**Background**

Furniture factories sort cut panels from a roller conveyor into racks, mostly by hand. A specialist maker of handling machines wants to sell them, through its dealers, a six-axis robot arm on a pedestal, complete with a gripper for panels. Dealers install it and keep it running. It is a middle-priced product: buyers compare it with two workers on shifts, and also with larger makers' arms.

**Goals**

- Carry 50 kg, gripper included, at a reach of 2.6 m from the vertical turning axis to the wrist's centre.
- Handle panels 16 to 25 mm thick, 0.45 to 2.0 m long, up to 0.6 m deep and up to 20 kg. Many are drilled and dusty. Only a strip 120 mm deep along one long edge may be touched.
- Set panels down level at any height from 0.4 to 2.5 m, with the gripped edge 2 m from the turning axis.
- Serve racks over at least 300° around the machine, and turn 180° with full load in 3 s.
- Return to a taught place within ±0.5 mm.
- Keep its pose and its panel if power or air fails.
- Let a dealer's fitter change any motor on site without taking the arm's links apart, and find the axes' zero again with hand tools.

**Constraints**

- 300 machines a year.
- Bolted to a concrete floor, within 1.1 m square.
- At most 1200 kg with pedestal and gripper, so that a common forklift can place it.
- 400 V three-phase supply, 9 kW; compressed air at 6 bar. The control cabinet is a separate product.
- Wood dust indoors: motors, connectors and gears sealed to IP54.
- The gripper mounts on a face to ISO 9409-1-100-6-M8, so that dealers can fit other tools.

The designer's answer:

## What the reach costs the shoulder

The worst static case is the arm stretched level, with 50 kg centred 0.47 m past the wrist's centre. With estimated masses, the moment about the shoulder (J2) is (110 × 0.45 + 100 × 1.02 + 20 × 1.70 + 41 × 2.35 + 50 × 2.92) × 9.81 ≈ 4200 N m, for upper arm, elbow, forearm, wrist and load. That figure governs the layout.

Links are 1020 mm from shoulder to elbow and 1425 mm on to the wrist, whose axis lies 158 mm above the elbow. The shoulder stands 150 mm ahead of the turning axis and 500 mm above the base's foot.

Standing on the floor, the arm would miss the top rack. The wrist's centre would have to be 2.07 m above the shoulder and 1.49 m out, which is 2.55 m away, and the links span 2.45 m. A pedestal 830 mm high solves this.

## Choices of layout

| Question | Chosen | Rejected |
|---|---|---|
| Elbow drive | Motor on the elbow's axis | Motor at the shoulder with a parallel link: spares J2 19.5 × 9.81 × 1.02 = 195 N m, but adds a link and its pivots |
| Wrist drives | Whole forearm rolls; two small motors in the wrist | Nested shafts from the elbow: spare J3 about 86 N m of its 2000, but need concentric shafts and bevel gears |
| J5 motor | 175 mm behind its axis, by belt | In line: the wrist would reach about 296 mm sideways instead of 190 |
| Pedestal column | Tube 457 × 12 | Tube 273 × 12: five times the bending |
| Grip | Three air clamps on the edge | Suction cups: drilled faces leak, and the hold fades when the supply fails |

At J2's peak of 8800 N m the column turns its head by 8.8e6 × 785 / (210 000 × 4.15e8) = 0.08 mrad, or 0.2 mm at full reach.

## Torque, axis by axis

Motor figures are rated torque × ratio × 0.8.

| Axis | Needs, N m | Motor gives | Reducer rated |
|---|---|---|---|
| J1 turn | 4900 peak, for the swing | 28 × 203 × 0.8 = 4550 | 1960; 4900 at peak |
| J2 shoulder | 4200 static | 28 × 201 × 0.8 = 4500 | 4900 |
| J3 elbow | 1600 static | 28 × 161 × 0.8 = 3600 | 2000 |
| J4 roll | about 250 | 8.3 × 80.4 × 0.8 = 530 | 1176 |
| J5 tilt | 230 from the load, about 15 from its own housing and J6's drive | 3.5 × 94.5 × 0.8 = 265 | 245 |
| J6 flange | 59, for 20 kg held 0.3 m off centre | 3.5 × 63 × 0.8 = 176 | 245 |

All motors stay under 3000 rpm at full axis speed. J1 to J3 share one motor type, and J5 and J6 another, which shortens a dealer's stock.

J4's reducer is sized by its main bearing, not its torque: it allows 3920 N m of tilt against an estimated 3300 at the peaks of J2 and J3. J1's main bearing sees 8800 + 321 × 9.81 × 0.15 ≈ 9300 N m at J2's peak. The supplier must confirm that, along with the bolt circles.

J1 and J4 are hollow for the harness, so their motors stand beside the axis and drive a centre gear. The gears come before the reducer, which divides their play: 0.2 mm at J1's 140 mm pitch radius becomes 0.2 / 140 / 34.86 × 2600 = 0.11 mm at the wrist.

## Links that carry it

The upper arm stands beside the forearm's plane, about 0.22 m off at mid-length. Elbow, forearm, wrist and load therefore twist it with 211 × 9.81 × 0.22 = 455 N m, so it is a cored box with 10 mm walls, though the windows in its far wall cost some of its stiffness.

The forearm is aluminium. Its tube (mean radius about 78, wall 8, length 818) weighs 8.6 kg; in iron it would weigh 22.8 kg and take 14.2 × 9.81 × 1.70 = 237 N m of the 300 that J2 has left. At J3's peak of 4000 N m its root sees 4.0e6 / (π × 82² × 8) = 24 MPa.

Padded stops stand just past the limits of J1, J2 and J3, in case control fails.

## Holding a panel by its edge

Three clamps stand 278 mm apart on a 760 mm beam, each with its own cylinder. A panel of 390 mm can lie fully under two of them, and an unused clamp closes on nothing. The pads open to 38 mm and close to 13.

The rods are fixed and the cylinder bodies move. At 4 bar the rod side gives (3117 − 314) × 0.4 = 1120 N, or 990 N after friction. The valves clamp without current, and a check valve holds the air.

A lower finger is only 12 mm thick, to pass under panels. Gripping with its last 34 mm, it sees 495 × 117 / (20 × 12² / 6) = 121 MPa at the sole's edge. 6061, which yields at about 275, would bear that once, but 7075 yields at nearly twice the stress and leaves more room for knocks against rollers and racks. The finger's life over repeated grips, at the stop's 4 mm root radius, is still to be worked out. Behind its pad the finger rises 20 mm into a stop, 114 mm from the tip; without it, a misplaced panel could be gripped deeper than its 120 mm strip.

## Made three hundred times a year

Sand casting suits this volume: patterns are affordable, while die-casting tools for links this size are not.

| Pieces | Material | Process and what it asks |
|---|---|---|
| Base, turret, upper arm, elbow, tilt housing | Ductile iron | Sand cast, machined; 1.5° draft, cored rooms, stock on seats |
| Forearm, wrist body, wrist cover | Aluminium A356 | Sand cast, machined; washers under the flange screws |
| Pedestal | Steel S235 | Laser-cut plates and sawn tube, welded; top faced afterwards |
| Gears, pinions | 42CrMo4 | Turned, hobbed, hardened at the teeth; bores and bearing seats ground |
| Tool flange | 42CrMo4 | Turned, drilled |
| Cable sleeves, bearing plate, forearm adapter | Steel C45 | Turned; sleeves hardened and ground for their seals |
| Pulleys, input cap | 6061-T6 | Turned; pulleys grooved on the mill |
| Gripper plates and fingers | 6061-T6; lower fingers 7075-T6 | Laser-cut, drilled, anodised |
| Lids, plug bracket, motor plate | Steel S235 | Laser-cut; the bracket bent once, the motor plate tapped |
| Pads, buffers; stop cap | Rubber | Die-cut; moulded |

Motors with brakes and absolute encoders, reducers, bearings, seals, belt, rail guides, cylinders and connectors are bought.

## Cables through turning joints

Leads run unbroken from the base's sockets to the motors, except J3's, which part at couplers on the elbow. The harness rises through J1, loops round the shoulder, climbs inside the upper arm and enters the forearm through J4. Torsion cable takes 360° a metre. J1 twists it 170° over 0.65 m, where 234° is allowed; J4 twists it 360° over 1.5 m, where 540° is. The tool's hose runs outside, along the forearm.

## Building and servicing it

1. Fit gear, reducer and bearing plate to the turret, set it on the base, and bolt both to the pedestal. Two pins locate the base.
2. Hang the upper arm with its reducers, then the elbow, and fit the motors with their gears.
3. Add forearm, wrist, harness and gripper.

Each axis has two reamed 6 mm holes that a two-pin gauge enters at zero. Two backup cells keep the encoders' counts; each has its own diode, so that one can be changed while the other holds. The brakes sit in the motors, so the arm must be propped before one comes out. A stand that carries forearm and gripper must come with the machine; with J2's motor out it also bears part of the upper arm and elbow, and its load has to be worked out for that.

## Check against the brief

| Target | Verdict |
|---|---|
| 50 kg | Not shown: with the load within 0.47 m of the wrist's centre, J2 has 7 % in hand on estimated masses, J5 next to none. Links and gripper must be weighed, both sums redone, and any drive that falls short enlarged. J1's main bearing to be confirmed at J2's peak |
| 2.6 m reach | Met: J2 stops 4° short of level, giving 150 + 1020 × cos 4° + 1434 = 2601 mm. At 10° short it would be 150 + 1020 × cos 10° + 1434 = 2588 mm, so the front stop sits 6° lower than the rear one |
| Panels | Sizes met. 20 kg and the 21 kg gripper load J5 with about 200 of 230 N m. Grip during fast moves to be tested |
| 120 mm strip | Met: the pads are 108 mm long, and the lower fingers' stops meet the panel's edge 114 mm from the tips |
| 0.4 to 2.5 m high | Met with the panel's edge at the pads' rear end: J2 at 64° and 4°, J3 at 9° and −7° |
| 300° around | Met: 340° |
| 180° in 3 s | To be tested: about 1000 kg m² gives 180 / 83 + 1.45 / 4.9 = 2.5 s |
| ±0.5 mm | To be tested |
| Hold on failure | Brakes and check valve fitted; to be tested |
| Motor change | Access met, but the stand that must prop the arm meanwhile is yet to be designed. With threads in its flange, J6's motor would be held from the front, and tool flange and reducer would have to come off first. So its flange has plain holes and is screwed on from behind, where a long hex key passes the motor's cut corners, with J5 tilted 90° so that the wrist is out of the key's way; J5's, of the same type, is screwed into its plate the same way |
| Zeroing | Holes provided on each axis; to be tested with the gauge, a separate tool |
| Floor space | Met: 940 mm square. The pull on its twelve M20 anchors has to be worked out for the floor's concrete |
| 1200 kg | Met by estimate, about 1000 kg; to be weighed |
| 9 kW | Missed if J2 and J3 lift at full speed together: 4200 × 1.45 / 0.8 = 7.6 kW and 1600 × 1.82 / 0.8 = 3.6 kW make 11.2 kW. The controller must cap the two, at speeds not yet worked out; then to be tested |
| IP54 | Missed at the backs of the base's sockets and at the battery board's plug; to be tested on motors, plugs and gear rooms |
| Tool face | Met: six M8 on a 100 mm circle, with a 63 mm recess and an 8 mm pin hole |
| Price | Not shown: to be costed against two workers on shifts and larger makers' arms |

Trade-offs, of which only the first is settled:

- The gripper takes 21 of the 50 kg.
- The tool's hose may not follow J6 through its full 360° each way; how far it does is to be tested. If it falls short, the hose must be lengthened or J6's limits cut.
- Folded down, the forearm can meet the turret before J3's stop, so the controller's program bars those poses. That is no guard if control fails: a stop or a safety-rated limit must be added before release.
- The cable ways of base and upper arm are open to dust. The sockets' backs and the battery board stand in the base's, so they need gasketed boxes with cable glands; the room for these has to be worked out.

The model that follows has neither these boxes, nor the stand, nor that guard for the folded forearm yet. Next:

1. Box in the sockets and battery board.
2. Design the stand.
3. Add the stop or safety-rated limit that keeps the forearm off the turret.

All three hold up release, for safety.

design.py (build123d, millimetres) builds the pieces and their assembly, and ends with product, the parts list, where each made piece names the folder of its shop programs. Its other words: bodies: what moves as one, the first standing still; joins: how the copies of a body hold; joints: a tree, each at 0 in the pose drawn; stops: copies that meet at the end of a range; couples: gears, screws, belts and cables; cables: drawn only; order: each copy with the way it comes from, and how far; show: about six seconds of the product at work; stands: false if it is held, hung or bolted down; mounted: what a wall, door or bench holds; yearly: how many are made in a year; spec: the ratings, loads, sizes and flows of such a product; drives: what moves each axis; tools: tool points with their payload; tolerances: datums, sizes and fits that matter, by piece. Part 1 of 4:

FILE: design.py
"""Six-axis panel-handling arm, 50 kg and 2.6 m, on a welded pedestal, with a beam of three edge clamps."""

import math
from collections import namedtuple

from build123d import *


ADD, CUT, KEEP = Mode.ADD, Mode.SUBTRACT, Mode.INTERSECT
WAY = {"x": Vector(1, 0, 0), "y": Vector(0, 1, 0), "z": Vector(0, 0, 1)}
ACROSS = {"x": Plane.YZ, "y": Plane.XZ, "z": Plane.XY}
PITCH = {3: 0.5, 4: 0.7, 5: 0.8, 6: 1, 8: 1.25, 10: 1.5, 12: 1.75, 16: 2, 20: 2.5}  # ISO 261 coarse
CORE = {3: 2.5, 4: 3.3, 5: 4.2, 6: 5, 8: 6.8, 10: 8.5, 12: 10.2, 16: 14, 20: 17.5}  # tapping drills
CLEAR = {3: 3.4, 4: 4.5, 5: 5.5, 6: 6.6, 8: 9, 10: 11, 12: 13.5, 16: 17.5, 20: 22}  # ISO 273 medium
HEAD = {3: 5.5, 4: 7, 5: 8.5, 6: 10, 8: 13, 10: 16, 12: 18, 16: 24, 20: 30}  # ISO 4762
wide_m5 = 5.8  # ISO 273 coarse, in lids and sleeves
SINK = {3: 6.5, 4: 8.5, 5: 9.5, 6: 11, 8: 14.5, 10: 17.5, 12: 21, 16: 26, 20: 36}  # counterbores
draft, lead_in, slip = 1.5, 0.5, 0.04  # degrees on castings; chamfer of seats; play of a pilot, taken off the shaft
tight = 0.02  # N7 seats and P9 keyways lie this far under size; H7 seats, into which a ball bearing slides with its shaft, this far over
end_float = 0.5  # room behind the outer ring of a centre gear's bearing


def polar(r, angle, at=(0, 0)):
    return (at[0] + r * math.cos(math.radians(angle)), at[1] + r * math.sin(math.radians(angle)))


def circle_of(d, count, first=0, at=(0, 0)):
    return [polar(d / 2, first + 360 * k / count, at) for k in range(count)]


def grid(across, along):
    return [(a, b) for a in across for b in along]


def both(value, at=0):
    return (at - value, at + value)


# ---- Axes: distances, the pose, and the limits counted from upper arm upright and forearm level ----
pedestal_h, shoulder_x, shoulder_z = 830, 150, 500
arm_length, elbow_offset, forearm_length, flange_x = 1020, 158, 1425, 213
pose = {"J1": 3, "J2": 37.5, "J3": -7, "J4": 11, "J5": -31, "J6": -9.5}
# The controller keeps the limits. A few degrees past those of J1, J2 and J3 a pin or lug meets a padded stop
limits = {"J1": (-170, 170), "J2": (-100, 86), "J3": (-145, 84), "J4": (-360, 360), "J5": (-125, 125), "J6": (-360, 360)}

# Ratings and outer sizes are those of their catalogue classes; bolt circles, the J4 flange and the wrist units' length are fitted to the castings
Motor = namedtuple("Motor", "name frame body length cap_d cap flange spigot circle screw shaft shaft_l key tip_screw plugs plug_l stator_d rotor_d kg")
servo = "AC servo motor {} with 24 V brake, 17-bit absolute encoder, PTC thermal protector, oil seal and keyed plugs, power contacts {} A"
main_motor = Motor(servo.format("4.4 kW 400 V 28 N m", 70), 168, 156, 172, 84, 34, 18, 114.3, 200, 12, 35, 79, 10, 8, (36, 20), 36, 146, 104, 19.5)
roll_motor = Motor(servo.format("1.8 kW 400 V 8.3 N m", 30), 112, 106, 157, 76, 26, 12, 95, 130, 8, 19, 55, 6, 6, (28, 20), 36, 98, 64, 6.8)
wrist_motor = Motor(servo.format("1.1 kW 400 V 3.5 N m", 15), 80, 78, 125, 48, 22, 8, 70, 90, 5, 19, 30, 6, 5, (16, 14), 26, 72, 46, 3.2)
AngledPlug = namedtuple("AngledPlug", "nut_d rise d length")
j3_plugs, j3_plug_turns, brake_plug = (AngledPlug(34, 19, 24, 50), AngledPlug(20, 16, 16, 60)), (-116, -72), AngledPlug(18, 14, 14, 30)  # power and encoder, and how they are swivelled
# Reducers stand on the output face of the carrier; flange is its two faces along the axis.
Reducer = namedtuple("Reducer", "name ratio length carrier_d body_d flange_d flange bore case_screw case_holes carrier_screw carrier_holes kg")
j1_reducer = Reducer("hollow cycloidal reducer 1960 N m, 200C class", 34.86, 102, 260, 296, 347, (60, 90), 100, 12, circle_of(324, 12, 15), 16, circle_of(200, 12, 15), 55)
j2_reducer = Reducer("cycloidal reducer 4900 N m, 500N class", 201, 133, 253, 284, 325, (40, 64), 58, 12, circle_of(305, 24, 7.5), 12,
                     [polar(112, side + step) for side in (0, 90, 180, 270) for step in (-29, -10, 10, 29)], 57)
j3_reducer = Reducer("cycloidal reducer 2000 N m, 200N class", 161, 108, 192, 210, 244, (54, 78), 58, 8, circle_of(228, 16, 11.25), 10, circle_of(150, 12), 24)
# The J4 unit is sized by its main bearing: it allows 3920 N m of tilt, and the peaks of J2 and J3 put 3300 on it
j4_reducer = Reducer("hollow cycloidal reducer 1176 N m, 120C class", 36.75, 73, 176, 199, 266, (20, 38), 71, 8, circle_of(244, 12, 15), 10, circle_of(130, 12, 15), 21)
wrist_reducer = Reducer("cycloidal reducer 245 N m, 25N class", 63, 56, 94, 108, 133, (20, 34), 30, 5, circle_of(121, 12, 15), 6, circle_of(76, 12, 15), 3.8)
end_turns = 7  # of the tooth-wound coils, past the stack
input_hub_d, input_seal = 55, (55, 72, 8)  # seals and bearings: bore, outside, width
module, backlash = 2, 0.1
squeeze = 0.2  # of an O-ring's cord
recess_gap, recess_stock = 2.5, 3  # machined room round a reducer's turning flange, and the stock on it
gauge_d, gauge_depth = 6, 6  # each axis has two reamed holes, one in each link, which a two-pin gauge enters when it stands at zero
gauge_angles = {"J1": -6, "J2": 135, "J3": 202.5, "J4": 157.5, "J5": 90, "J6": 30}
dowel_d, dowel_l, washer_m8 = 8, 20, (8.4, 16, 1.6)  # ISO 7089, 300 HV
stop_block, stop_pad, stop_block_screws = (48, 36, 24), (44, 20, 4), grid(both(12), [0])  # of J1
stop_seat = stop_block[2] - 11

# ---- Harness: sleeved bundles of unbroken leads, and the split clamps that grip them (size, screws, and each line's diameter, side and height) ----
Clamp = namedtuple("Clamp", "size screw screws lines")
trunk_clamp = Clamp((20, 74, 40), 6, grid([0], both(30)), ((22, -10.5, 17), (17, 13, 15), (8, 5, 31)))  # power, signals, air
lead_clamp = Clamp((20, 74, 30), 6, trunk_clamp.screws, ((12, 15, 18), (12, 0, 18), (7, -11.5, 18), (7, -20, 18)))  # the leads of J1 and J2
base_clamp = Clamp((20, 146, 54), 6, grid([0], both(66)), ((22, -10, 38), (17, 21, 38), (8, 57, 38), (12, -31, 38), (12, -46, 38), (7, 37, 38), (7, 47, 38)))
wrist_clamp = Clamp((16, 44, 28), 5, grid([0], both(15)), ((17, 0, 16),))

# ---- Pedestal ----
floor_w, floor_t, floor_corner = 940, 25, 85
top_w, top_t, top_corner, vent_d = 590, 20, 40, 120
column_d, column_wall = 457, 12
column_h = pedestal_h - floor_t - top_t
gusset_t, gusset_foot, gusset_head, gusset_snipe = 12, 232, 128, 15
anchors, anchor_l, anchor_top = circle_of(850, 12), 260, 85  # 175 of each stud is bonded into the concrete; only what stands above the floor is drawn
sign_d, sign_t, sign_angle, sign_z, tape_t = 285, 3, 0, 535, 2

# ---- Base ----
base_w, base_corner, base_t, foot_t, foot_from, relief, relief_w = 588, 55, 22, 33, 150, 5, 240
base_bolts = [(sx * a, sy * b) for sx, sy in grid(both(1), both(1)) for a, b in ((252, 190), (190, 252))]
jack_holes = [(sx * a, sy * b) for sx, sy in grid(both(1), both(1)) for a, b in ((268, 232), (232, 268))]
pin_holes, base_dowel, base_dowel_z = grid(both(212), both(212)), (12, 30), -13  # two of the four, across a diagonal, take dowels
base_dowels = pin_holes[::3]
diamond_d, diamond_size = 11.9, (9, 16)  # the second is a diamond pin: its head over the lands, and the rhombus that relieves it along the diagonal
bolt_seat, j1_face, web_z, neck_z = 30, 118, 96, 198
well_relief, well_floor = 312, 121  # machined, under the turning case of the J1 reducer
j1_stop_x, j1_stop_z, base_clamp_x, socket_floor = -232, 178, -280, 25
plate_size, plate_at = (42, 50, 1), (0.68, 103)  # the dark plate on the box: how far along its slanted side, and how high
base_profile = [(0, 10), (280, 10), (278, 52, 14), (203, 142, 30), (200, neck_z, 3), (0, neck_z)]
base_well = [(0, 123), (183, 123, 8), (185.2, neck_z + 5), (0, neck_z + 5)]
base_hollow = [(0, -10), (265, -10), (263, 46, 10), (203, 118, 10), (168, 94, 20), (0, 94)]
battery_box, battery_face = (200, 5, 122), -297  # width, underside, top
battery_screws = grid(both(91), (17, 113))
socket_face, socket_box_h = -390, 165
socket_box = [(socket_face, -175), (-312, -175, 6), (-228, -90, 10), (-160, -90), (-160, 90), (-228, 90, 10), (-312, 175, 6), (socket_face, 175)]
socket_room = [(socket_face - 5, -157), (-319, -157, 8), (-236, -75, 8), (-184, -75, 8), (-202, 0, 150), (-184, 75, 8), (-236, 75, 8), (-319, 157, 8), (socket_face - 5, 157)]
socket_screws = grid((-164, 0, 164), (15, 156))
socket_z, air_inlet, earth_stud = 86, (125, 55), (-135, 48)
# Power comes in by a size 32B bulkhead housing and signals by a size 16B, both upright, so that neither takes the other's plug
Inlet = namedtuple("Inlet", "y flange window screw screws")
power_inlet, signal_inlet = Inlet(-55, (90, 124), (74, 86), 5, grid(both(32.5), both(55))), Inlet(62, (43, 113), (35, 82), 4, grid(both(16), both(51.5)))
socket_depth = 26
lid_t, lug_t, lock_t = 4, 0.8, 0.7

# ---- Turret and J1 ----
skirt_z, deck_under, deck_seat, j1_motor_z = j1_face + j1_reducer.flange[1], 300, 315, 393
j1_teeth, j1_gear_z, gear_w = (140, 24), 250, 20
j1_motor_at = (-module * sum(j1_teeth) / 2, 0)
skirt_r, skirt_under, deck_crown = 240, 234, 321
turret_profile = [(0, skirt_z), (188, skirt_z), (188, skirt_under - 6, 4), (skirt_r, skirt_under, 3), (skirt_r - 1, 258, 6), (212, 272, 25), (190, 276, 5), (188, deck_seat, 8), (0, deck_crown)]
land_angles = (-27, 13)  # between them the skirt reaches down, for the stop pin and the gauge hole
nose_plan = [(60, -120), (110, -151), (262, -56, 10), (266, 0), (262, 76, 14), (110, 151), (60, 120)]
nose_z, nose_ribs, rib_t = (293, 318), (-45, 8, 61), 14
j2_face, j2_motor_y, j2_rim, j2_dish, ring_r = 12, -43, 72, -14, 171.5
j2_screw_seat = j2_dish + 2
shoulder = (shoulder_x, shoulder_z)
shoulder_profile = [(0, j2_dish), (134, j2_dish, 6), (141, -33, 3), (157, -33, 6), (ring_r, 0), (ring_r - 1.5, j2_rim), (0, j2_rim)]
shoulder_foot = [(72, 303), (258, 303), (300, 444), (150, 500), (40, 400), (72, 352, 30)]
shoulder_pocket = [(104, 326, 7), (240, 326, 8), (262, 394, 6), (176, 346, 150), (104, 348, 7)]
pocket_floor = -4
stop_r, stop_y, stop_angle, stop_d, stop_h = 192, 48, {1: 28.5, -1: 22.5}, 30, 12  # the pads' seats lie this far under level, in front and behind
grease_angle, ring_pads, ring_pad_r = 20, (58, 86, gauge_angles["J2"]), ring_r + 4
stop_pin, stop_pin_at, stop_pin_depth, stop_pin_hole = (20, 50), (219, 0), 25, 19.95  # the pin hangs in a hole that is reamed under size
deck_ports, deck_top = [polar(130, angle) for angle in (-128, 96)], 317  # grease in and out
deck_clamp_places = ((162, 136, 318), (140, -98, 323))  # radius, angle and height: of the trunk, and of the leads of J1 and J2
deck_screws, deck_spot_face = [polar(95, angle) for angle in (-110, -90, -70, -50, 98, 118)], 21
bearing_plate_d, bearing_plate_h, deck_bore, j1_pilot = 220, 26, 120, 20
j1_bearing, j1_seal, j1_sleeve = (110, 140, 16), (75, 95, 10), (65, 75)
j1_needles, j1_needles_z, j1_well_d = (55, 68, 25), 306, 70  # NK 55/25 steadies the pinion above its teeth
j1_gear_screws, j1_sleeve_screws = circle_of(140, 6), circle_of(94, 4, 45)

# ---- Upper arm: X runs from J2 to J3 ----
j2_hub, j3_face = j2_face + j2_reducer.flange[1], 14
j3_hub = j3_face + j3_reducer.flange[1]
arm_wall, hub_pilot, hub_floor = 10, 20, (157, 130)
arm_hubs = [((0, 0), j2_reducer, j2_hub, hub_floor[0]), ((arm_length, 0), j3_reducer, j3_hub, hub_floor[1])]
arm_heel = 330  # the flat that the casting stands on while it is machined
hub_ports = grid([40], both(80)) + grid([arm_length - 25], both(30))  # grease in and out
arm_levels = [(95, 142, 108, 68), (345, 212, 152, 146)]  # y; radius at J2; radius at J3; half the waist
arm_near = [(-260, 112), (155, 112, 300), (350, 176, 650), (700, 174, 1400), (910, 142, 700), (1220, 142)]
arm_far = [(-260, 342), (1220, 186)]
arm_holes, arm_hole_d, arm_port = (308, 760), 56, (58, 250)
arm_clamps = (300, 660)
arm_windows = [(75, 280, 276), (490, 200, 110), (890, 330, 110)]  # middle, length, width
lug_r, lug_angles, lug_y = (175, 208), (-27, 4), (36, 125)
lug_backing, lug_backing_at, lug_backing_y = (140, 210), (180, -45), 150  # inside, the wall under the lug is filled up to here and so tied to the hub
j3_stop_r, j3_stop_angle, j3_stop_y = 160, -145, 142
j3_buffer, j3_buffer_wall, j3_buffer_top = (44, 38, 19), 4, 3
j3_core, j3_core_screws, j3_core_seat = (j3_buffer[0] - 2 * j3_buffer_wall, j3_buffer[1] - 2 * j3_buffer_wall, j3_buffer[2] - j3_buffer_top), grid(both(8.5), [0]), 7.5
arm_earth_x = 622

# ---- Elbow and J4: X runs along the forearm ----
j3_motor_y, j3_rim, j4_face, j4_motor_x = -33, 88, 248, 46
j4_seat = j4_face - j4_reducer.flange[1]
j4_teeth, j4_gear_x, j4_motor_angle = (70, 32), 132, 180
j4_axis = (0, elbow_offset)
j4_motor_at = polar(module * sum(j4_teeth) / 2, j4_motor_angle, j4_axis)
elbow_profile = [(0, -8), (134, -8, 4), (136, 0), (134, j3_rim, 2), (0, j3_rim)]
drum_rear, drum_floor, j4_bearing_x, j4_seal_x = 92, 128, 115, 102
drum_profile = [(0, drum_rear), (98, drum_rear + 4, 30), (126, 122, 20), (129, 156, 4), (136, 160, 4), (136, j4_seat), (0, j4_seat)]
drum_hollow = [(0, drum_floor), (108, drum_floor, 8), (114, 155, 20), (114, 182, 8), (96, 183, 3), (96, j4_seat + 5), (0, j4_seat + 5)]
elbow_web = [(60, -112), (195, 28), (195, 100), (100, 100), (60, 90)]
elbow_ribs, overrun = (-15, -50, -90, -130, -180, -230), 3  # degrees from a limit to its stop
striker_y, strikers = 137, {1: [(140, 0), (180, 0), (180, 26, 6), (140, 26, 6)], -1: [(128, 0), (182, 0), (182, 22, 6), (106, 62)]}  # lugs: along the radius, and back from the face that strikes
drum_pad_x, drum_pad_r, drum_pad_angles = 168, 144, (122, 86, 38)
j4_bearing, j4_seal, j4_sleeve = (70, 90, 10), (50, 68, 8), (42, 50)
pinion_bearing, pinion_bearing_x, pinion_seat_x = (35, 72, 17), 98, (90, 126)  # 6207, beside the teeth of the J4 pinion
j4_gear_screws, j4_sleeve_screws = circle_of(90, 6), circle_of(68, 4, 45)
j4_boss = [(j4_motor_x, 116, 7), (j4_motor_x + 20, 116, 7), (100, 110, 46), (122, 102, 48)]  # x, width, corner radius
plug_pad, plug_pad_y, bracket_screws = (188, 165), -146, [(182, 173), (182, 157), (197, 173)]
drum_port_x, drum_port_r, drum_port_angles = 148, 128, (-15, 62)
earth_pad, earth_pad_y = (142, elbow_offset), striker_y  # the casting stands on this pad and the lugs while it is machined

# ---- Forearm ----
adapter_d, root_x, tip_x, spigot_d, wrist_spigot_d = 232, 270, 1088, 156, 130
root_screws, root_dowel, tip_dowel = circle_of(204, 16, 11.25), (102, 0), (88, 0)
tip_screws = [polar(88, side * angle) for side in (1, -1) for angle in (14, 42, 78, 102, 140, 165)]  # a straight driver passes the wrist to eight; the four that face its arm take an angle head
forearm_rows = [(318, 86), (450, 89), (570, 88), (660, 80), (850, 77), (1035, 75)]  # x, radius
root_flange, root_r, tip_flange, forearm_wall = (226, 16), 93, (196, 26), 8
flange_stock = 2  # taken off the backs of the forearm's and wrist's flanges, for the washers. Both castings come from the foundry in temper T6
oval_x, oval_size, oval_y = 442, (140, 64), 95
forearm_pads, forearm_pad_z, forearm_lug_x = (670, 975), 83, 925
rail_w, rail_y, rail_screws = 20, (-42, 146), both(13)

# ---- Wrist ----
wrist_flange_t, neck_r, wrist_r, wrist_front, cover_y, arm_inner_y, j5_face = 14, 77, 80, 1320, -148, -84, -76
belt_teeth, belt_pitch, belt_w, belt_centres, belt_y = (48, 32), 5, 15, 175, -162  # HTD 550-5M
j5_motor_x, j5_seat = forearm_length - belt_centres, j5_face - wrist_reducer.flange[0]
wrist_far, wrist_waist = 58, -96  # the block's far face, and where its facets begin to run out into the cover's round
wrist_facets = [(1188, wrist_r, 12), (1159, 51, 12), (1152, 0, 60)]
wrist_rounded = [(j5_motor_x - 33, wrist_r, 74), (j5_motor_x - 75, 38, 74), (j5_motor_x - wrist_r - 1, 0, 60)]
wrist_plan = [(1080, -200), (1540, -200), (1540, wrist_far), (1186, wrist_far, 50), (1126, 94), (1126, 120), (1080, 120)]
wrist_bevel = [(1280, wrist_r + 8), (wrist_front - 1, 49, 7), (wrist_front, 0)]
wrist_sweep = [(1262, -42), (1350, arm_inner_y, 150), (1520, arm_inner_y)]  # the arm's inner face
mark_size, mark_at = (15, 32, 2), (1304, -12)  # the recess in the upper bevel
wrist_room = [(1168, 44, 12), (1194, 70, 12), (1283, 70, 8), (1309, 44, 8)]
motor_room = [(1184, 32, 20), (1218, 68, 30), (1280, 68, 8), (1308, 40, 8)]
neck_profile = [(0, tip_x), (tip_flange[0] / 2, tip_x), (tip_flange[0] / 2, tip_x + wrist_flange_t), (neck_r, tip_x + wrist_flange_t), (neck_r, tip_x + wrist_flange_t + flange_stock),
                (73, 1125, 60), (73, 1200), (0, 1200)]
cover_h, cover_wall, cover_face_r, cover_seat, cover_screw_r, cover_room_r = 42, 5, 53, 10, 73, 67
cover_screws = grid((10, 92, 175), both(cover_screw_r)) + [(-cover_screw_r, 0), (belt_centres + cover_screw_r, 0)]  # from the J5 motor's axis
plate_t, plate_d, plate_screws, j5_motor_y = 6, 128, grid(both(14), both(54)), -136  # the motor's plate is sunk in the belt room's floor
plate_seat_d = plate_d + 7
wrist_gland, gland_d = (26, -15), 25  # the grommet of the J6 leads
wrist_clamp_x, wrist_room_y, weep_holes = 1206, 47, grid([1343], both(30))
hatch_at, hatch_d, hatch_y, hatch_lid_d, hatch_screws = (1268, 0), 76, 56, 100, circle_of(88, 4, 45)  # to the motors' plugs, on the far side
neck_plug_at, neck_plug_z = (1153, 0), 73
j5_bearing, j5_seal, j5_bearings_z, cap_h, cap_nose_d = (17, 35, 10), (22, 40, 7), (30, 44), 29, 46  # two 6003 within the pulley
cap_nose, cap_port = j5_bearings_z[1] + j5_bearing[2], polar(46, 0)  # grease in
disc_pocket, disc_port_y, j6_port_x, j6_ports = (28, 12), -68, 130, ((66.5, 150), (65.5, -30))
j6_face, j6_motor_x = 195, 122
j6_seat = j6_face - wrist_reducer.flange[1]
tilt_disc, tilt_room_z = (124, 18), 44
tilt_rows = [(-24, -73, -47, 50, 9, 7), (7, -73, -10, 54, 13, 8), (41, -73, 20, 55, 16, 9), (73, -71, 38, 56, 21, 11), (103, -65, 50, 56, 27, 18), (128, -61, 58, 59, 38, 34),
             (150, -68, 68, 68, 63, 63)]  # x; near side, far side, half the height; radii of the near and far edges
tilt_hollow = [(-80, -58), (52, -58, 20), (j6_motor_x + 2, -44, 3), (j6_motor_x + 2, 70), (-80, 70)]
tilt_pad = [(a * 41, b * 41, 22) for a, b in ((-1, -1), (1, -1), (1, 1), (-1, 1))]  # under the J6 motor
tilt_window = [(38, -29, 5), (93, -34, 6), (97, 15, 5)]
tilt_profile = [(0, 142), (58, 142), (71, 150, 5), (71, j6_seat), (0, j6_seat)]
flange_d, flange_recess, flange_holes, flange_dowel, dowel_depth = 125, (63, 6), circle_of(100, 6), polar(50, 90), 10  # ISO 9409-1-100-6-M8

# ---- Tool: X runs from the wrist centre along the fingers ----
mount_size, mount_t, mount_z = (320, 130), 15, -5
mount_screws, mount_dowels = grid(both(140), (-40, 20)), grid(both(140), [-10])
dowel_slot = 3  # the beam takes the second dowel in a slot this much longer than wide
beam_x, beam_t, beam_l, beam_top, beam_bottom = flange_x + mount_t, 12, 760, 42, -89
sole_w, sole_t = 104, 12
clamp_y, finger_y = (-278, 0, 278), both(46)
sole_screws = [y + side for y in clamp_y for side in range(-84, 85, 24)]
brace_y, brace_size, small_t = (-374, -108), (88, 124), 10
rail_size, block_size, guide_y, block_z, stroke = (42, 9.5, 110), (60, 12.6, 74), both(38), -19, (-5, 20)  # MGW15H
rail_z, guide_screws, block_screws = -71, grid(both(11.5), (-56, -16, 24)), grid(both(22.5), both(17.5))
slider_x, slider_w, slider_z, shelf_z, shelf_w = beam_x + beam_t + 16, 166, (-44, 35), -29, 80
cheek_size, cheek_y = (76, 54), both(73)
cheek_window = [(15, 17, 2), (46, 17, 2), (15, 39, 2)]
cylinder_x, cylinder_size, cylinder_bolts, rod_d = 308, (77, 66), grid(both(30), both(30)), 20
cylinder_bore, cylinder_sink = 63, 10
rod_out = 8
finger_w, finger_x, finger_tip, finger_screws = 20, 272, 466, (282, 318)
upper_h, lower_h, upper_pad, lower_pad = 20, 12, (104, 4), (108, 6)
edge_stop = (342, 352, 20)  # on the lower finger, for the panel's edge: its back, its face and its height
panel_size, panel_at = (84, 470, 18), (474, 165)
stop_plate, buffer_t = (38, 680, 10), 3
beam_crest = slider_z[1] + stroke[1] + buffer_t  # the beam rises to this under the stop plate
valve_y, holder_y, valve_z, holder_z, block_screw_z = -275, 300, 19, 25, 2


# ---- Features. Outlines lie across an axis: (y, z) across x, (x, z) across y, (x, y) across z ----
def spot(axis, h, at=(0, 0)):
    return ACROSS[axis].from_local_coords((*at, 0)) + WAY[axis] * h


def aim(axis, h, way=1, at=(0, 0)):
    """A place whose z points one way or the other along an axis."""
    return Location(Plane(spot(axis, h, at), ACROSS[axis].x_dir, WAY[axis] * way))


def outline(corners):
    """A face from corners (a, b) or (a, b, radius)."""
    points, runs = [Vector(c[0], c[1]) for c in corners], []
    for k, corner in enumerate(corners):
        here = points[k]
        back, on = (points[k - 1] - here).normalized(), (points[(k + 1) % len(points)] - here).normalized()
        if len(corner) < 3:
            runs.append((here,))
            continue
        half = math.radians(back.get_angle(on)) / 2
        reach, bulge = corner[2] / math.tan(half), corner[2] / math.sin(half) - corner[2]
        runs.append((here + back * reach, here + (back + on).normalized() * bulge, here + on * reach))
    edges = []
    for run, after in zip(runs, runs[1:] + runs[:1]):
        if len(run) == 3:
            edges.append(Edge.make_three_point_arc(*run))
        if (after[0] - run[-1]).length > 1e-6:
            edges.append(Edge.make_line(run[-1], after[0]))
    return Face(Wire(edges))


def oblong(w, h, r=0, at=(0, 0)):
    return [(at[0] + a * w / 2, at[1] + b * h / 2, *([r] if r else [])) for a, b in ((-1, -1), (1, -1), (1, 1), (-1, 1))]


def octagon(w, corner, r=0, at=(0, 0)):
    a, b = w / 2, w / 2 - corner
    return [(at[0] + p, at[1] + q, *([r] if r else [])) for p, q in ((a, -b), (a, b), (b, a), (-b, a), (-a, b), (-a, -b), (-b, -a), (b, -a))]


def swung(corners, angle, at=(0, 0)):
    return [(*polar(math.hypot(c[0], c[1]), math.degrees(math.atan2(c[1], c[0])) + angle, at), *c[2:]) for c in corners]


def mirrored(half):
    """An outline from its upper half."""
    return half + [(a, -b, *r) for a, b, *r in half[::-1] if b]


def laid(sketch, axis, h):
    return Pos(WAY[axis] * h) * (ACROSS[axis] * (outline(sketch) if isinstance(sketch, list) else sketch))


def slab(sketch, axis, start, end, mode=ADD, taper=0):
    """Extrudes a sketch along an axis; with taper it narrows from start to end."""
    face, way = laid(sketch, axis, start), WAY[axis] * math.copysign(1, end - start)
    face = face if face.normal_at().dot(way) > 0 else -face
    extrude(face, abs(end - start), taper=taper, mode=mode)


def drafted(sketch, axis, low, high, parting=0):
    """Extrudes a sketch both ways from a casting's parting."""
    slab(sketch, axis, parting, low, taper=draft)
    slab(sketch, axis, parting, high, taper=draft)


def revolved(profile, axis="z", at=(0, 0), mode=ADD):
    """Revolves a profile of (radius, place along the axis)."""
    side = ACROSS[axis].x_dir
    revolve(Plane(spot(axis, 0, at), side, side.cross(WAY[axis])) * outline(profile), Axis(spot(axis, 0, at), WAY[axis]), mode=mode)


def rounds(profile, axis, start, end, points, mode):
    """One revolved feature at each point; its profile is counted from start toward end."""
    tool = Solid.revolve(Plane.XZ * outline(profile), 360, Axis.Z)
    add([aim(axis, start, math.copysign(1, end - start), point) * tool for point in points], mode=mode)


def boss(d, axis, start, end, points=((0, 0),), mode=ADD):
    rounds([(0, 0), (d / 2, 0), (d / 2, abs(end - start)), (0, abs(end - start))], axis, start, end, points, mode)


def bore(d, axis, start, end, points=((0, 0),)):
    boss(d, axis, start, end, points, CUT)


def seat(d, axis, start, end, at=(0, 0)):
    """A bore with a lead-in at its mouth."""
    r, depth = d / 2, abs(end - start)
    rounds([(0, 0), (r + lead_in, 0), (r, lead_in), (r, depth), (0, depth)], axis, start, end, [at], CUT)


def tapped(size, axis, start, end, points):
    """Blind threads from start to end, drilled two pitches deeper."""
    depth, r = abs(end - start), CORE[size] / 2
    floor = depth + 2 * PITCH[size]
    rounds([(0, 0), (size / 2, 0), (size / 2, depth), (r, depth), (r, floor), (0, floor + r * math.tan(math.radians(20)))], axis, start, end, points, CUT)


def sunk(size, axis, start, bearing, end, points):
    """Clearance holes, counterbored from start to where the screw's head bears."""
    deep, through = abs(bearing - start), abs(end - start)
    rounds([(0, 0), (SINK[size] / 2, 0), (SINK[size] / 2, deep), (CLEAR[size] / 2, deep), (CLEAR[size] / 2, through), (0, through)], axis, start, end, points, CUT)


def pin_hole(d, depth):
    """A blind reamed hole down from z = 0, with the drill's point."""
    return Solid.revolve(Plane.XZ * outline([(0, 1), (d / 2, 1), (d / 2, -depth), (0, -depth - 0.3 * d)]), 360, Axis.Z)


def gauge_hole(place):
    add(place * pin_hole(gauge_d, gauge_depth), mode=CUT)


def facing(axis, h, r, angle, centre=(0, 0)):
    """A place on a ring about an axis, its z pointing outward."""
    at = spot(axis, h, polar(r, angle, centre))
    return Location(Plane(at, WAY[axis], at - spot(axis, h, centre)))


def chamfered(profile, size=lead_in):
    """Breaks the outside square corners of a turned profile that runs anticlockwise."""
    out = []
    for before, here, after in zip(profile[-1:] + profile, profile, profile[1:] + profile[:1]):
        back, on = (Vector(before) - Vector(here)).normalized(), (Vector(after) - Vector(here)).normalized()
        if here[0] > 0 and abs(back.dot(on)) < 1e-6 and back.cross(on).Z < 0:
            out += [(here[0] + way.X * size, here[1] + way.Y * size) for way in (back, on)]
        else:
            out.append(here)
    return out


def teeth(count, thinner=backlash):
    """The outline of a spur gear, 20 degrees, with a tooth on +x."""
    pitch_r = module * count / 2
    base_r, tip_r, root_r = pitch_r * math.cos(math.radians(20)), pitch_r + module, pitch_r - 1.25 * module
    involute = lambda r: math.tan(a := math.acos(min(base_r / r, 1))) - a
    half = lambda r: math.degrees((math.pi * module / 2 - thinner) / (2 * pitch_r) + involute(pitch_r) - involute(r))
    start_r, edges = max(root_r, base_r), []
    for k in range(count):
        on = lambda r, side, k=k: Vector(polar(r, 360 * k / count + side * half(r)))
        for side, radii in ((-1, (start_r, pitch_r, tip_r)), (1, (tip_r, pitch_r, start_r))):
            if side < 0 and root_r < start_r:
                edges.append(Edge.make_line(on(root_r, -1), on(start_r, -1)))
            edges.append(Edge.make_three_point_arc(*(on(r, side) for r in radii)))
            if side < 0:
                edges.append(Edge.make_line(on(tip_r, -1), on(tip_r, 1)))
        if root_r < start_r:
            edges.append(Edge.make_line(on(start_r, 1), on(root_r, 1)))
        edges.append(Edge.make_line(on(root_r, 1), on(root_r, -1, k + 1)))
    return Face(Wire(edges))


def keyway(shaft, key):
    """DIN 6885 hub keyway on +x."""
    return oblong(shaft / 2 + key_depth(key), key, at=((shaft / 2 + key_depth(key)) / 2, 0))


def key_depth(key):
    return {5: 2.3, 6: 2.8, 10: 3.3}[key]


def motor_screws(motor, at=(0, 0)):
    return circle_of(motor.circle, 4, 45, at)


def moved(points, at):
    return [(at[0] + p[0], at[1] + p[1]) for p in points]


# ---- Castings: each is its outer body, less its cored room, and then its machined seats and holes ----
def base_body():
    with BuildPart() as body:
        slab(oblong(base_w, base_w, base_corner), "z", 0, foot_t, taper=draft)
        for angle in (0, 90):
            slab(swung(oblong(2 * foot_from + 2, base_w + 20), angle), "z", foot_t + 1, base_t, CUT, taper=10)
        revolved(base_profile)
        width, low, high = battery_box
        slab(oblong(width + 4, 120, 5, (0, battery_face + 50)), "z", low, high, taper=draft)
        slab([(socket_face - 10, c[1]) if c[0] == socket_face else c for c in socket_box], "z", relief, socket_box_h, taper=draft)
        slab(oblong(900, 900), "y", battery_face, battery_face - 20, CUT)
        slab(oblong(900, 900), "x", socket_face, socket_face - 20, CUT)
        slab(oblong(stop_block[0] + 12, stop_block[1] + 10, 5, (j1_stop_x + 2, 0)), "z", socket_box_h - 30, j1_stop_z, taper=draft)
        revolved(base_well, mode=CUT)
    return body.part


def base_rooms():
    with BuildPart() as rooms:
        slab(oblong(battery_box[0] - 34, 80, 10, (0, 66)), "y", battery_face - 5, -196)
        slab(socket_room, "z", socket_floor, socket_box_h - 19)
        revolved(base_hollow)
        boss(j1_sleeve[1] - 8, "z", 90, base_well[0][1])
        for angle in (0, 90):
            slab(swung(oblong(relief_w, base_w + 4), angle), "z", -1, relief, taper=20)
    return rooms.part


base_gauge = facing("z", 185, 200.7, gauge_angles["J1"])


def make_base():
    with BuildPart() as base:
        add(base_body())
        add(base_rooms(), mode=CUT)
        bore(well_relief, "z", 124, well_floor)
        seat(j1_reducer.carrier_d, "z", well_floor, j1_face)
        bore(j1_sleeve[1], "z", web_z, j1_face)
        bore(112, "z", 90, web_z)
        sunk(16, "z", 90, web_z, j1_face, j1_reducer.carrier_holes)
        tapped(5, "z", web_z, web_z + 14, j1_sleeve_screws)
        sunk(20, "z", foot_t + 1, bolt_seat, 0, base_bolts)
        bore(12, "z", foot_t + 1, 0, jack_holes)  # M12 for levelling screws
        bore(base_dowel[0], "z", foot_t + 1, 0, pin_holes)
        tapped(10, "z", j1_stop_z, j1_stop_z - 20, moved(stop_block_screws, (j1_stop_x, 0)))
        sunk(6, "z", relief, relief + 7, socket_floor, moved(base_clamp.screws, (base_clamp_x, 0)))
        gauge_hole(base_gauge)
        tapped(5, "y", battery_face, battery_face + 10, battery_screws)
        tapped(5, "x", socket_face, socket_face + 10, socket_screws)
    return base.part


def stop_place(side):
    """The seat of a shoulder stop pad: 1 in front, -1 behind."""
    x, z = polar(stop_r, 90 - side * (90 + stop_angle[side]), shoulder)
    return Pos(x, stop_y, z) * Rot(0, side * stop_angle[side], 0)


def radial(centre, angle, r, y):
    """A place on a ring about y, its z pointing outward."""
    x, z = polar(r, angle, centre)
    return Pos(x, y, z) * Rot(0, 90 - angle, 0)


def recess_steps(reducer, face):
    """Diameter and floor of the machined room round a reducer's flange and screw heads, and round its case."""
    return (reducer.flange_d + 2 * recess_gap, face + reducer.flange[0] - reducer.case_screw - 3), (reducer.body_d + 2 * recess_gap, face + 3)


def reducer_recess(reducer, face, rim, motor_y):
    """That room as it is cast, and the way of the input gear."""
    (r, heads), (body, floor) = ((d / 2 - recess_stock, y + 2) for d, y in recess_steps(reducer, face))
    return [(0, motor_y - 1), (28, motor_y - 1), (26, 0), (27, floor), (body - 1, floor, 4), (body, heads, 3), (r - 0.8, heads, 3), (r, rim + 1), (0, rim + 1)]


def machined_recess(reducer, face, rim, at=(0, 0)):
    for d, floor in recess_steps(reducer, face):
        bore(d, "y", rim + 1, floor, [at])
    seat(reducer.carrier_d, "y", floor, face, at)


turret_port = radial(shoulder, grease_angle, ring_r, 0)
deck_clamps = [Rot(0, 0, angle) * Pos(r, 0, z) for r, angle, z in deck_clamp_places]
turret_gauges = [facing("z", skirt_z + 11, skirt_r + 2, gauge_angles["J1"]), facing("y", 0, ring_pad_r, gauge_angles["J2"], shoulder)]


def turret_body():
    with BuildPart() as body:
        revolved(turret_profile)
        with BuildPart():
            low, high = nose_z
            slab([(-170, low + 3), (0, low), (170, low + 3), (170, high - 3), (0, high), (-170, high - 3)], "x", 50, 280)
            slab(nose_plan, "z", low - 5, high + 5, KEEP)
        for y in nose_ribs:
            rim = math.sqrt(skirt_r**2 - (abs(y) + rib_t) ** 2)
            slab([(160, 250), (rim - 3, 250), (nose_plan[2][0] - 4, low + 4), (160, low + 4)], "y", y - rib_t / 2, y + rib_t / 2)
        with BuildPart():
            revolved([(0, skirt_z), (skirt_r + 2, skirt_z), (skirt_r + 2, skirt_under + 6, 3), (skirt_r - 6, skirt_under + 10), (0, skirt_under + 10)])
            slab([(0, 0), *(polar(2 * skirt_r, angle) for angle in land_angles)], "z", skirt_z, deck_under, KEEP)
        revolved(shoulder_profile, "y", shoulder)
        with BuildPart():
            drafted(shoulder_foot, "y", -31, j2_rim - 3)
            revolved([(0, -40), (150, -40), (144, j2_dish + 7), (0, j2_dish + 7)], "y", shoulder, CUT)
        slab(shoulder_pocket, "y", -34, pocket_floor, CUT, taper=3)
        fillet([e for e in body.edges(Select.LAST) if abs(e.center().Y - pocket_floor) < 0.01], 4)
        slab(octagon(main_motor.frame + 2, 10, 6, shoulder), "y", j2_dish + 2, j2_motor_y, taper=draft)
        for side in (1, -1):
            cheek = [(150, 0), (stop_r + 22, 0), (stop_r + 22, -22, 10), (150, -52)]
            cheek = [(shoulder_x + side * x, shoulder_z + z, *r) for x, z, *r in swung(cheek, -stop_angle[side])]
            with BuildPart():
                slab(cheek, "y", 0, j2_rim - 1, taper=0)
                slab([(shoulder_x + side * x, y) for x, y in ((100, 0), (152, 0), (210, 32), (210, j2_rim), (100, j2_rim))], "z", 300, 500, KEEP)
        for angle in ring_pads:
            drafted(swung([(150, -13), (ring_pad_r, -11, 3), (ring_pad_r, 11, 3), (150, 13)], angle, shoulder), "y", -20, 22)
        revolved([(0, 245), (64, 245), (70, j1_motor_z - 10), (0, j1_motor_z - 10)], at=j1_motor_at)
        fillet(body.edges(Select.NEW), 6)
        drafted(oblong(main_motor.frame + 2, 30, 3, (j1_motor_at[0], j1_motor_z - 12)), "y", -main_motor.frame / 2, main_motor.frame / 2)
        slab(oblong(200, 200, at=j1_motor_at), "z", j1_motor_z, j1_motor_z + 10, CUT)
        for r, angle, z in deck_clamp_places:
            slab(swung(oblong(trunk_clamp.size[0] + 6, trunk_clamp.size[1] + 4, 5, (r, 0)), angle), "z", deck_under + 10, z)
        revolved(reducer_recess(j2_reducer, j2_face, j2_rim, j2_motor_y), "y", shoulder, CUT)
    return body.part


def turret_rooms():
    """The J1 gear chamber and the pinion's well."""
    with BuildPart() as rooms:
        pilot_r = j1_reducer.body_d / 2
        revolved([(0, skirt_z - 8), (pilot_r - 3, skirt_z - 8), (pilot_r - 3, skirt_z + j1_pilot - 6), (pilot_r + 2, skirt_z + j1_pilot - 1), (pilot_r + 2, deck_under - 3, 6),
                  (deck_bore / 2 - 4, deck_under - 3), (deck_bore / 2 - 4, deck_crown + 1), (0, deck_crown + 1)])
        low, high = j1_needles_z - 4, j1_needles_z + j1_needles[2] + 2
        revolved([(0, j1_gear_z - 12), (32, j1_gear_z - 12, 5), (32, low - 4), (29, low), (29, high), (33, high + 5), (33, j1_motor_z + 5), (0, j1_motor_z + 5)], at=j1_motor_at)
    return rooms.part


def make_turret():
    with BuildPart() as turret:
        add(turret_body())
        add(turret_rooms(), mode=CUT)
        seat(j1_reducer.body_d, "z", skirt_z, skirt_z + j1_pilot)
        bore(bearing_plate_d + 6, "z", deck_under - 4, deck_under)
        bore(deck_bore, "z", deck_under, deck_crown + 2)
        tapped(12, "z", skirt_z, skirt_z + 23, j1_reducer.case_holes)
        bore(CLEAR[10], "z", deck_seat, deck_under, deck_screws)
        bore(deck_spot_face, "z", deck_crown + 1, deck_seat, deck_screws)
        seat(main_motor.spigot, "z", j1_motor_z, j1_motor_z - 6, j1_motor_at)
        seat(input_seal[1], "z", j1_motor_z - 6, j1_motor_z - 20, j1_motor_at)
        bore(j1_well_d, "z", j1_motor_z - 20, j1_needles_z + j1_needles[2] + 2, [j1_motor_at])
        bore(j1_needles[1] - tight, "z", j1_needles_z + j1_needles[2] + 2, j1_needles_z, [j1_motor_at])
        bore(j1_needles[0] + 7, "z", j1_needles_z, j1_needles_z - 7, [j1_motor_at])
        bore(12, "z", j1_motor_z, j1_motor_z - 28, motor_screws(main_motor, j1_motor_at))
        machined_recess(j2_reducer, j2_face, j2_rim, shoulder)
        seat(main_motor.spigot, "y", j2_motor_y, j2_motor_y + 6, shoulder)
        seat(input_seal[1], "y", j2_motor_y + 6, j2_motor_y + 20, shoulder)
        bore(62, "y", j2_motor_y + 20, j2_face, [shoulder])
        sunk(12, "y", j2_dish - 1, j2_screw_seat, j2_face, moved(j2_reducer.carrier_holes, shoulder))
        tapped(12, "y", j2_motor_y, j2_motor_y + 24, motor_screws(main_motor, shoulder))
        add([place * blind_thread(8, 14) for place in (stop_place(1), stop_place(-1))], mode=CUT)
        add([place * Pos(at) * blind_thread(6, 12) for place in deck_clamps for at in trunk_clamp.screws], mode=CUT)
        add([facing("y", 0, ring_pad_r, angle, shoulder) * blind_thread(8, 12) for angle in ring_pads[:2]], mode=CUT)  # for extra stops
        add(aim("z", skirt_z, -1, stop_pin_at) * pin_hole(stop_pin_hole, stop_pin_depth + 1), mode=CUT)
        for place in turret_gauges:
            gauge_hole(place)
        add(turret_port * grease_way(12, 17, ring_r - 30.5), mode=CUT)  # into the way of the J2 input gear
        bore(12, "z", deck_top + 2, deck_under - 4, deck_ports)
    return turret.part


def blind_thread(size, depth):
    with BuildPart() as stud:
        boss(2 * size, "z", 1, -2 * depth - size)
        whole = stud.part
        tapped(size, "z", 0, -depth, [(0, 0)])
    return whole - stud.part


def grease_way(size, thread, depth):
    """A drilled way, tapped at its mouth for a plug."""
    with BuildPart() as way:
        boss(size, "z", 4, -thread)
        boss(CORE[size], "z", -thread, -depth)
    return way.part


def arm_outline(near_r, far_r, waist):
    """Two hub circles joined by hollow arcs that touch both."""
    def sweep_r(x):
        return (x * x + waist**2 - near_r**2) / (2 * (near_r - waist)), ((arm_length - x) ** 2 + waist**2 - far_r**2) / (2 * (far_r - waist))
    low, high = 0, arm_length
    for _ in range(50):
        x = (low + high) / 2
        low, high = (x, high) if sweep_r(x)[0] < sweep_r(x)[1] else (low, x)
    centre = Vector(x, waist + sweep_r(x)[0])
    a, b = centre.normalized() * near_r, Vector(arm_length, 0) + (centre - Vector(arm_length, 0)).normalized() * far_r
    arcs = [(a, (x, waist), b), (b, (arm_length + far_r, 0), (b.X, -b.Y)), ((b.X, -b.Y), (x, -waist), (a.X, -a.Y)), ((a.X, -a.Y), (-near_r, 0), a)]
    return Face(Wire([Edge.make_three_point_arc(*arc) for arc in arcs]))


def arm_shell(wall):
    """The bowed box of the upper arm, which widens toward its far side; with a wall, the room in it."""
    with BuildPart() as shell:
        loft([laid(arm_outline(*(r - wall for r in radii)), "y", y) for y, *radii in arm_levels], ruled=True)
        side = [(x, y + wall, *r) for x, y, *r in arm_near] + [(x, y - wall) for x, y in arm_far[::-1]]
        slab(side, "z", -240, 240, KEEP)
        fillet([e for e in shell.edges() if abs((e @ 0).Y - (e @ 1).Y) < 70 and abs(e.center().Z) + abs((e @ 0).Z) > 0 and is_corner(shell.part, e)], 12 - wall / 2)
    return shell.part


def is_corner(part, edge):
    """True where two faces meet at an angle."""
    normals = [face.normal_at(edge @ 0.5) for face in part.faces() if any(edge.is_same(other) for other in face.edges())]
    return len(normals) == 2 and normals[0].get_angle(normals[1]) > 20


j3_stop = aim("y", j3_stop_y, -1, polar(j3_stop_r, j3_stop_angle, (arm_length, 0))) * Rot(0, 0, j3_stop_angle)
arm_gauges = [facing("y", j2_hub + 12, 165.3, gauge_angles["J2"] - 90), facing("y", j3_hub + 12, 123, gauge_angles["J3"] - 90, (arm_length, 0))]


def arm_body():
    with BuildPart() as body:
        add(arm_shell(0))
        revolved([(0, j2_hub), (165, j2_hub), (168, 215), (0, 215)], "y")
        revolved([(0, j3_hub), (123, j3_hub), (123, 120), (118, 150), (118, 190), (0, 190)], "y", (arm_length, 0))
        (inner, outer), (first, last) = lug_r, lug_angles
        middle = (first + last) / 2
        lug = [(*polar(inner, first), 3), (*polar(outer, first), 4), (*polar(outer / math.cos(math.radians(last - middle)), middle), 0.8 * outer), (*polar(outer, last), 4),
               (*polar(inner, last), 3), (*polar(inner + 14, last - 7), 5), (*polar(inner + 21, middle), 60), (*polar(inner + 14, first + 7), 5)]
        slab(lug, "y", lug_y[0], lug_y[1] + 15)
        slab(swung(oblong(j3_buffer[0] + 14, j3_buffer[1] + 14, 9, (j3_stop_r, 0)), j3_stop_angle, (arm_length, 0)), "y", j3_stop_y + 32, j3_stop_y, taper=10)
        slab(oblong(500, 500), "y", arm_heel, arm_heel + 20, CUT)
    return body.part


def on_far_wall(x):
    """A place on the inside of the arm's far wall, its z pointing into the arm."""
    (x0, y0), (x1, y1) = arm_far
    along = Vector(x1 - x0, y1 - y0).normalized()
    return Location(Plane((x, y0 - arm_wall + (x - x0) * along.Y / along.X, 0), along, (along.Y, -along.X, 0)))


def arm_room():
    with BuildPart() as room:
        add(arm_shell(arm_wall))
        revolved([(0, j2_hub), (161, j2_hub), (158, hub_floor[0] + 12, 8), (0, hub_floor[0] + 12)], "y", mode=CUT)
        slab(oblong(*lug_backing, at=lug_backing_at), "y", j2_hub, lug_backing_y, CUT, taper=draft)
        boss(arm_hole_d, "y", 120, 200, [(x, 0) for x in arm_holes])
        boss(arm_hole_d, "z", -150, -215, [arm_port])
        for at, reducer, face, floor in arm_hubs:
            r = reducer.body_d / 2
            revolved([(0, face - 5), (r - 3, face - 5), (r - 3, face + hub_pilot - 1), (r + 1, face + hub_pilot - 1), (r + 1, floor, 4), (0, floor)], "y", at)
        for x, length, width in arm_windows:
            far = on_far_wall(x).position.Y
            slab(oblong(length, width, width / 2 - 1, (x, 0)), "y", far - 22, far + 40)
    return room.part


def make_upper_arm():
    with BuildPart() as arm:
        add(arm_body())
        add(arm_room(), mode=CUT)
        for at, reducer, face, floor in arm_hubs:
            seat(reducer.body_d, "y", face, face + hub_pilot, at)
            tapped(reducer.case_screw, "y", face, face + 2 * reducer.case_screw + 2, moved(reducer.case_holes, at))
        bore(8, "y", hub_floor[1] - 1, 175, hub_ports)
        add([on_far_wall(x) * Pos(*at, -arm_wall - 1) * Solid.make_cylinder(CLEAR[6] / 2, arm_wall + 2) for x in arm_clamps for at in trunk_clamp.screws], mode=CUT)
        add(on_far_wall(arm_earth_x) * Pos(0, 0, -arm_wall - 1) * Solid.make_cylinder(3, arm_wall + 2), mode=CUT)  # M6, for the earth wire
        add([j3_stop * Pos(at) * blind_thread(8, 15) for at in j3_core_screws], mode=CUT)
        for place in arm_gauges:
            gauge_hole(place)
    return arm.part


drum_pads = [Pos(drum_pad_x, *polar(drum_pad_r, angle, j4_axis)) * Rot(angle - 90, 0, 0) for angle in drum_pad_angles]
drum_pad_screws = [[(x, 0) for x in both(19)]] * 2 + [trunk_clamp.screws]
drum_pad_sizes = [(54, 30)] * 2 + [(30, trunk_clamp.size[1] + 2)]
elbow_gauges = [facing("y", 30, 135.3, gauge_angles["J3"]), facing("x", 180, 136, gauge_angles["J4"], j4_axis)]
drum_ports = [Pos(drum_port_x, *polar(drum_port_r, angle, j4_axis)) * Rot(angle - 90, 0, 0) for angle in drum_port_angles]


def elbow_body():
    with BuildPart() as body:
        revolved(elbow_profile, "y")
        revolved(drum_profile, "x", j4_axis)
        slab(elbow_web, "y", 0, 30, taper=draft)
        slab(octagon(main_motor.frame + 4, 10, 6), "y", -4, j3_motor_y, taper=draft)
        for angle in elbow_ribs:
            with BuildPart():
                slab(swung([(70, -5.5), (131, -5.5), (131, 5.5), (70, 5.5)], angle), "y", -4, j3_motor_y, taper=draft)
                revolved([(0, 0), (131, 0), (128, -12), (70, j3_motor_y + 3), (0, j3_motor_y + 3)], "y", mode=KEEP)
        for side, corners in strikers.items():
            face = j3_buffer[1] / 2 - (striker_y - 7) * math.tan(math.radians(draft))
            turned = j3_stop_angle + 90 + limits["J3"][side > 0] + side * overrun
            slab(swung([(u, side * (face + v), *r) for u, v, *r in corners], turned), "y", 0, striker_y, taper=draft)
        revolved([(0, j4_motor_x + 8), (54, j4_motor_x + 8), (53, 118, 30), (47, 168, 16), (0, 170)], "x", j4_motor_at)
        fillet(body.edges(Select.NEW), 6)
        loft([laid(oblong(w, w, r, j4_motor_at), "x", x) for x, w, r in j4_boss], ruled=True)
        slab(oblong(35, 36, 5, plug_pad), "y", -128, plug_pad_y, taper=draft)
        slab(oblong(24, 24, 11, earth_pad), "y", earth_pad_y - 16, earth_pad_y, taper=draft)
        for place, size in zip(drum_pads, drum_pad_sizes):
            add(place * Solid.extrude(laid(oblong(*size, 6), "z", 0), (0, 0, -28)))
        revolved(reducer_recess(j3_reducer, j3_face, j3_rim, j3_motor_y), "y", mode=CUT)
    return body.part

def elbow_room():
    """The J4 gear chamber and the pinion's well."""
    with BuildPart() as room:
        revolved(drum_hollow, "x", j4_axis)
        near, far = pinion_seat_x
        revolved([(0, j4_motor_x - 5), (38, j4_motor_x - 5), (38, near), (33, near + 6), (33, far - 6), (38, far), (38, j4_gear_x + 30, 6), (0, j4_gear_x + 30)], "x", j4_motor_at)
    return room.part


def make_elbow_housing():
    with BuildPart() as elbow:
        add(elbow_body())
        add(elbow_room(), mode=CUT)
        machined_recess(j3_reducer, j3_face, j3_rim)
        seat(main_motor.spigot, "y", j3_motor_y, j3_motor_y + 6)
        seat(input_seal[1], "y", j3_motor_y + 6, j3_motor_y + 20)
        bore(62, "y", j3_motor_y + 20, j3_face)
        sunk(10, "y", j3_motor_y, j3_motor_y + 20, j3_face, j3_reducer.carrier_holes)
        tapped(12, "y", j3_motor_y, j3_motor_y + 24, motor_screws(main_motor))
        tapped(5, "y", plug_pad_y, plug_pad_y + 12, bracket_screws)
        seat(j4_reducer.body_d, "x", j4_seat, j4_face - j4_reducer.length - 2, j4_axis)
        seat(j4_bearing[1] + tight, "x", drum_floor, j4_bearing_x - end_float, j4_axis)
        bore(j4_bearing[1] - 7, "x", j4_bearing_x, j4_bearing_x - 3, [j4_axis])
        seat(j4_seal[1], "x", j4_bearing_x - 3, j4_seal_x, j4_axis)
        bore(j4_sleeve[1] + 8, "x", j4_seal_x, drum_rear - 2, [j4_axis])
        tapped(8, "x", j4_seat, j4_seat - 19, moved(j4_reducer.case_holes, j4_axis))
        seat(roll_motor.spigot, "x", j4_motor_x, j4_motor_x + 6, j4_motor_at)
        bore(pinion_bearing[1] + tight, "x", *pinion_seat_x, [j4_motor_at])
        tapped(8, "x", j4_motor_x, j4_motor_x + 16, motor_screws(roll_motor, j4_motor_at))
        add([place * Pos(point) * blind_thread(6, 12) for place, points in zip(drum_pads, drum_pad_screws) for point in points], mode=CUT)
        for place in elbow_gauges:
            gauge_hole(place)
        add([place * Pos(0, 0, -20) * Solid.make_cylinder(4, 22) for place in drum_ports], mode=CUT)  # M8, grease in and out
        tapped(6, "y", earth_pad_y, earth_pad_y - 12, [earth_pad])
    return elbow.part


def forearm_body():
    with BuildPart() as body:
        (root_d, root_t), (tip_d, tip_t) = root_flange, tip_flange
        first, *rows, last = [(r, x) for x, r in forearm_rows]
        revolved([(0, root_x), (root_d / 2, root_x), (root_d / 2, root_x + root_t), (root_r, root_x + root_t), (*first, 60), *((*row, 500) for row in rows),
                  (*last, 45), (tip_d / 2, tip_x - tip_t - 2, 14), (tip_d / 2, tip_x), (0, tip_x)], "x")
        with BuildPart():
            for side in (1, -1):
                slab(oblong(oval_size[0] + 8, oval_size[1] + 8, oval_size[1] / 2 + 3, (oval_x, 0)), "y", side * 72, side * (oval_y + 1), taper=10)
            slab([(-oval_y, 0), (1 - oval_y, -50), (oval_y - 1, -50), (oval_y, 0), (oval_y - 1, 50), (1 - oval_y, 50)], "x", root_x, tip_x, KEEP)
        fillet([e for e in body.edges() if abs(e.center().X - oval_x) < 80 and 70 < abs((e @ 0.5).Y) < oval_y - 2 and abs((e @ 0.5).Z) > 0.1 and is_corner(body.part, e)], 5)
        for x in forearm_pads:
            slab(oblong(30, 56, 8, (x, 0)), "z", 66, forearm_pad_z, taper=8)
            fillet(body.edges(Select.NEW), 3)
        slab(oblong(26, 26, 6, (forearm_lug_x, -34)), "z", -60, -88, taper=draft)
        boss(2 * root_r, "x", root_x + root_t, root_x + root_t + flange_stock)
    return body.part


def forearm_room():
    with BuildPart() as room:
        first, *rows, last = [(r - forearm_wall, x) for x, r in forearm_rows]
        revolved([(0, root_x - 5), (spigot_d / 2 - 3, root_x - 5), (spigot_d / 2 - 3, root_x + 25, 20), (first[0], first[1] + 10, 60), *((*row, 500) for row in rows),
                  (*last, 45), (wrist_spigot_d / 2 - 3, tip_x - 25, 20), (wrist_spigot_d / 2 - 3, tip_x + 5), (0, tip_x + 5)], "x")
        for side in (1, -1):  # the oval bosses are hollow
            slab(oblong(oval_size[0] - 6, oval_size[1] - 6, oval_size[1] / 2 - 4, (oval_x, 0)), "y", side * 66, side * (oval_y - forearm_wall - 1), taper=10)
    return room.part
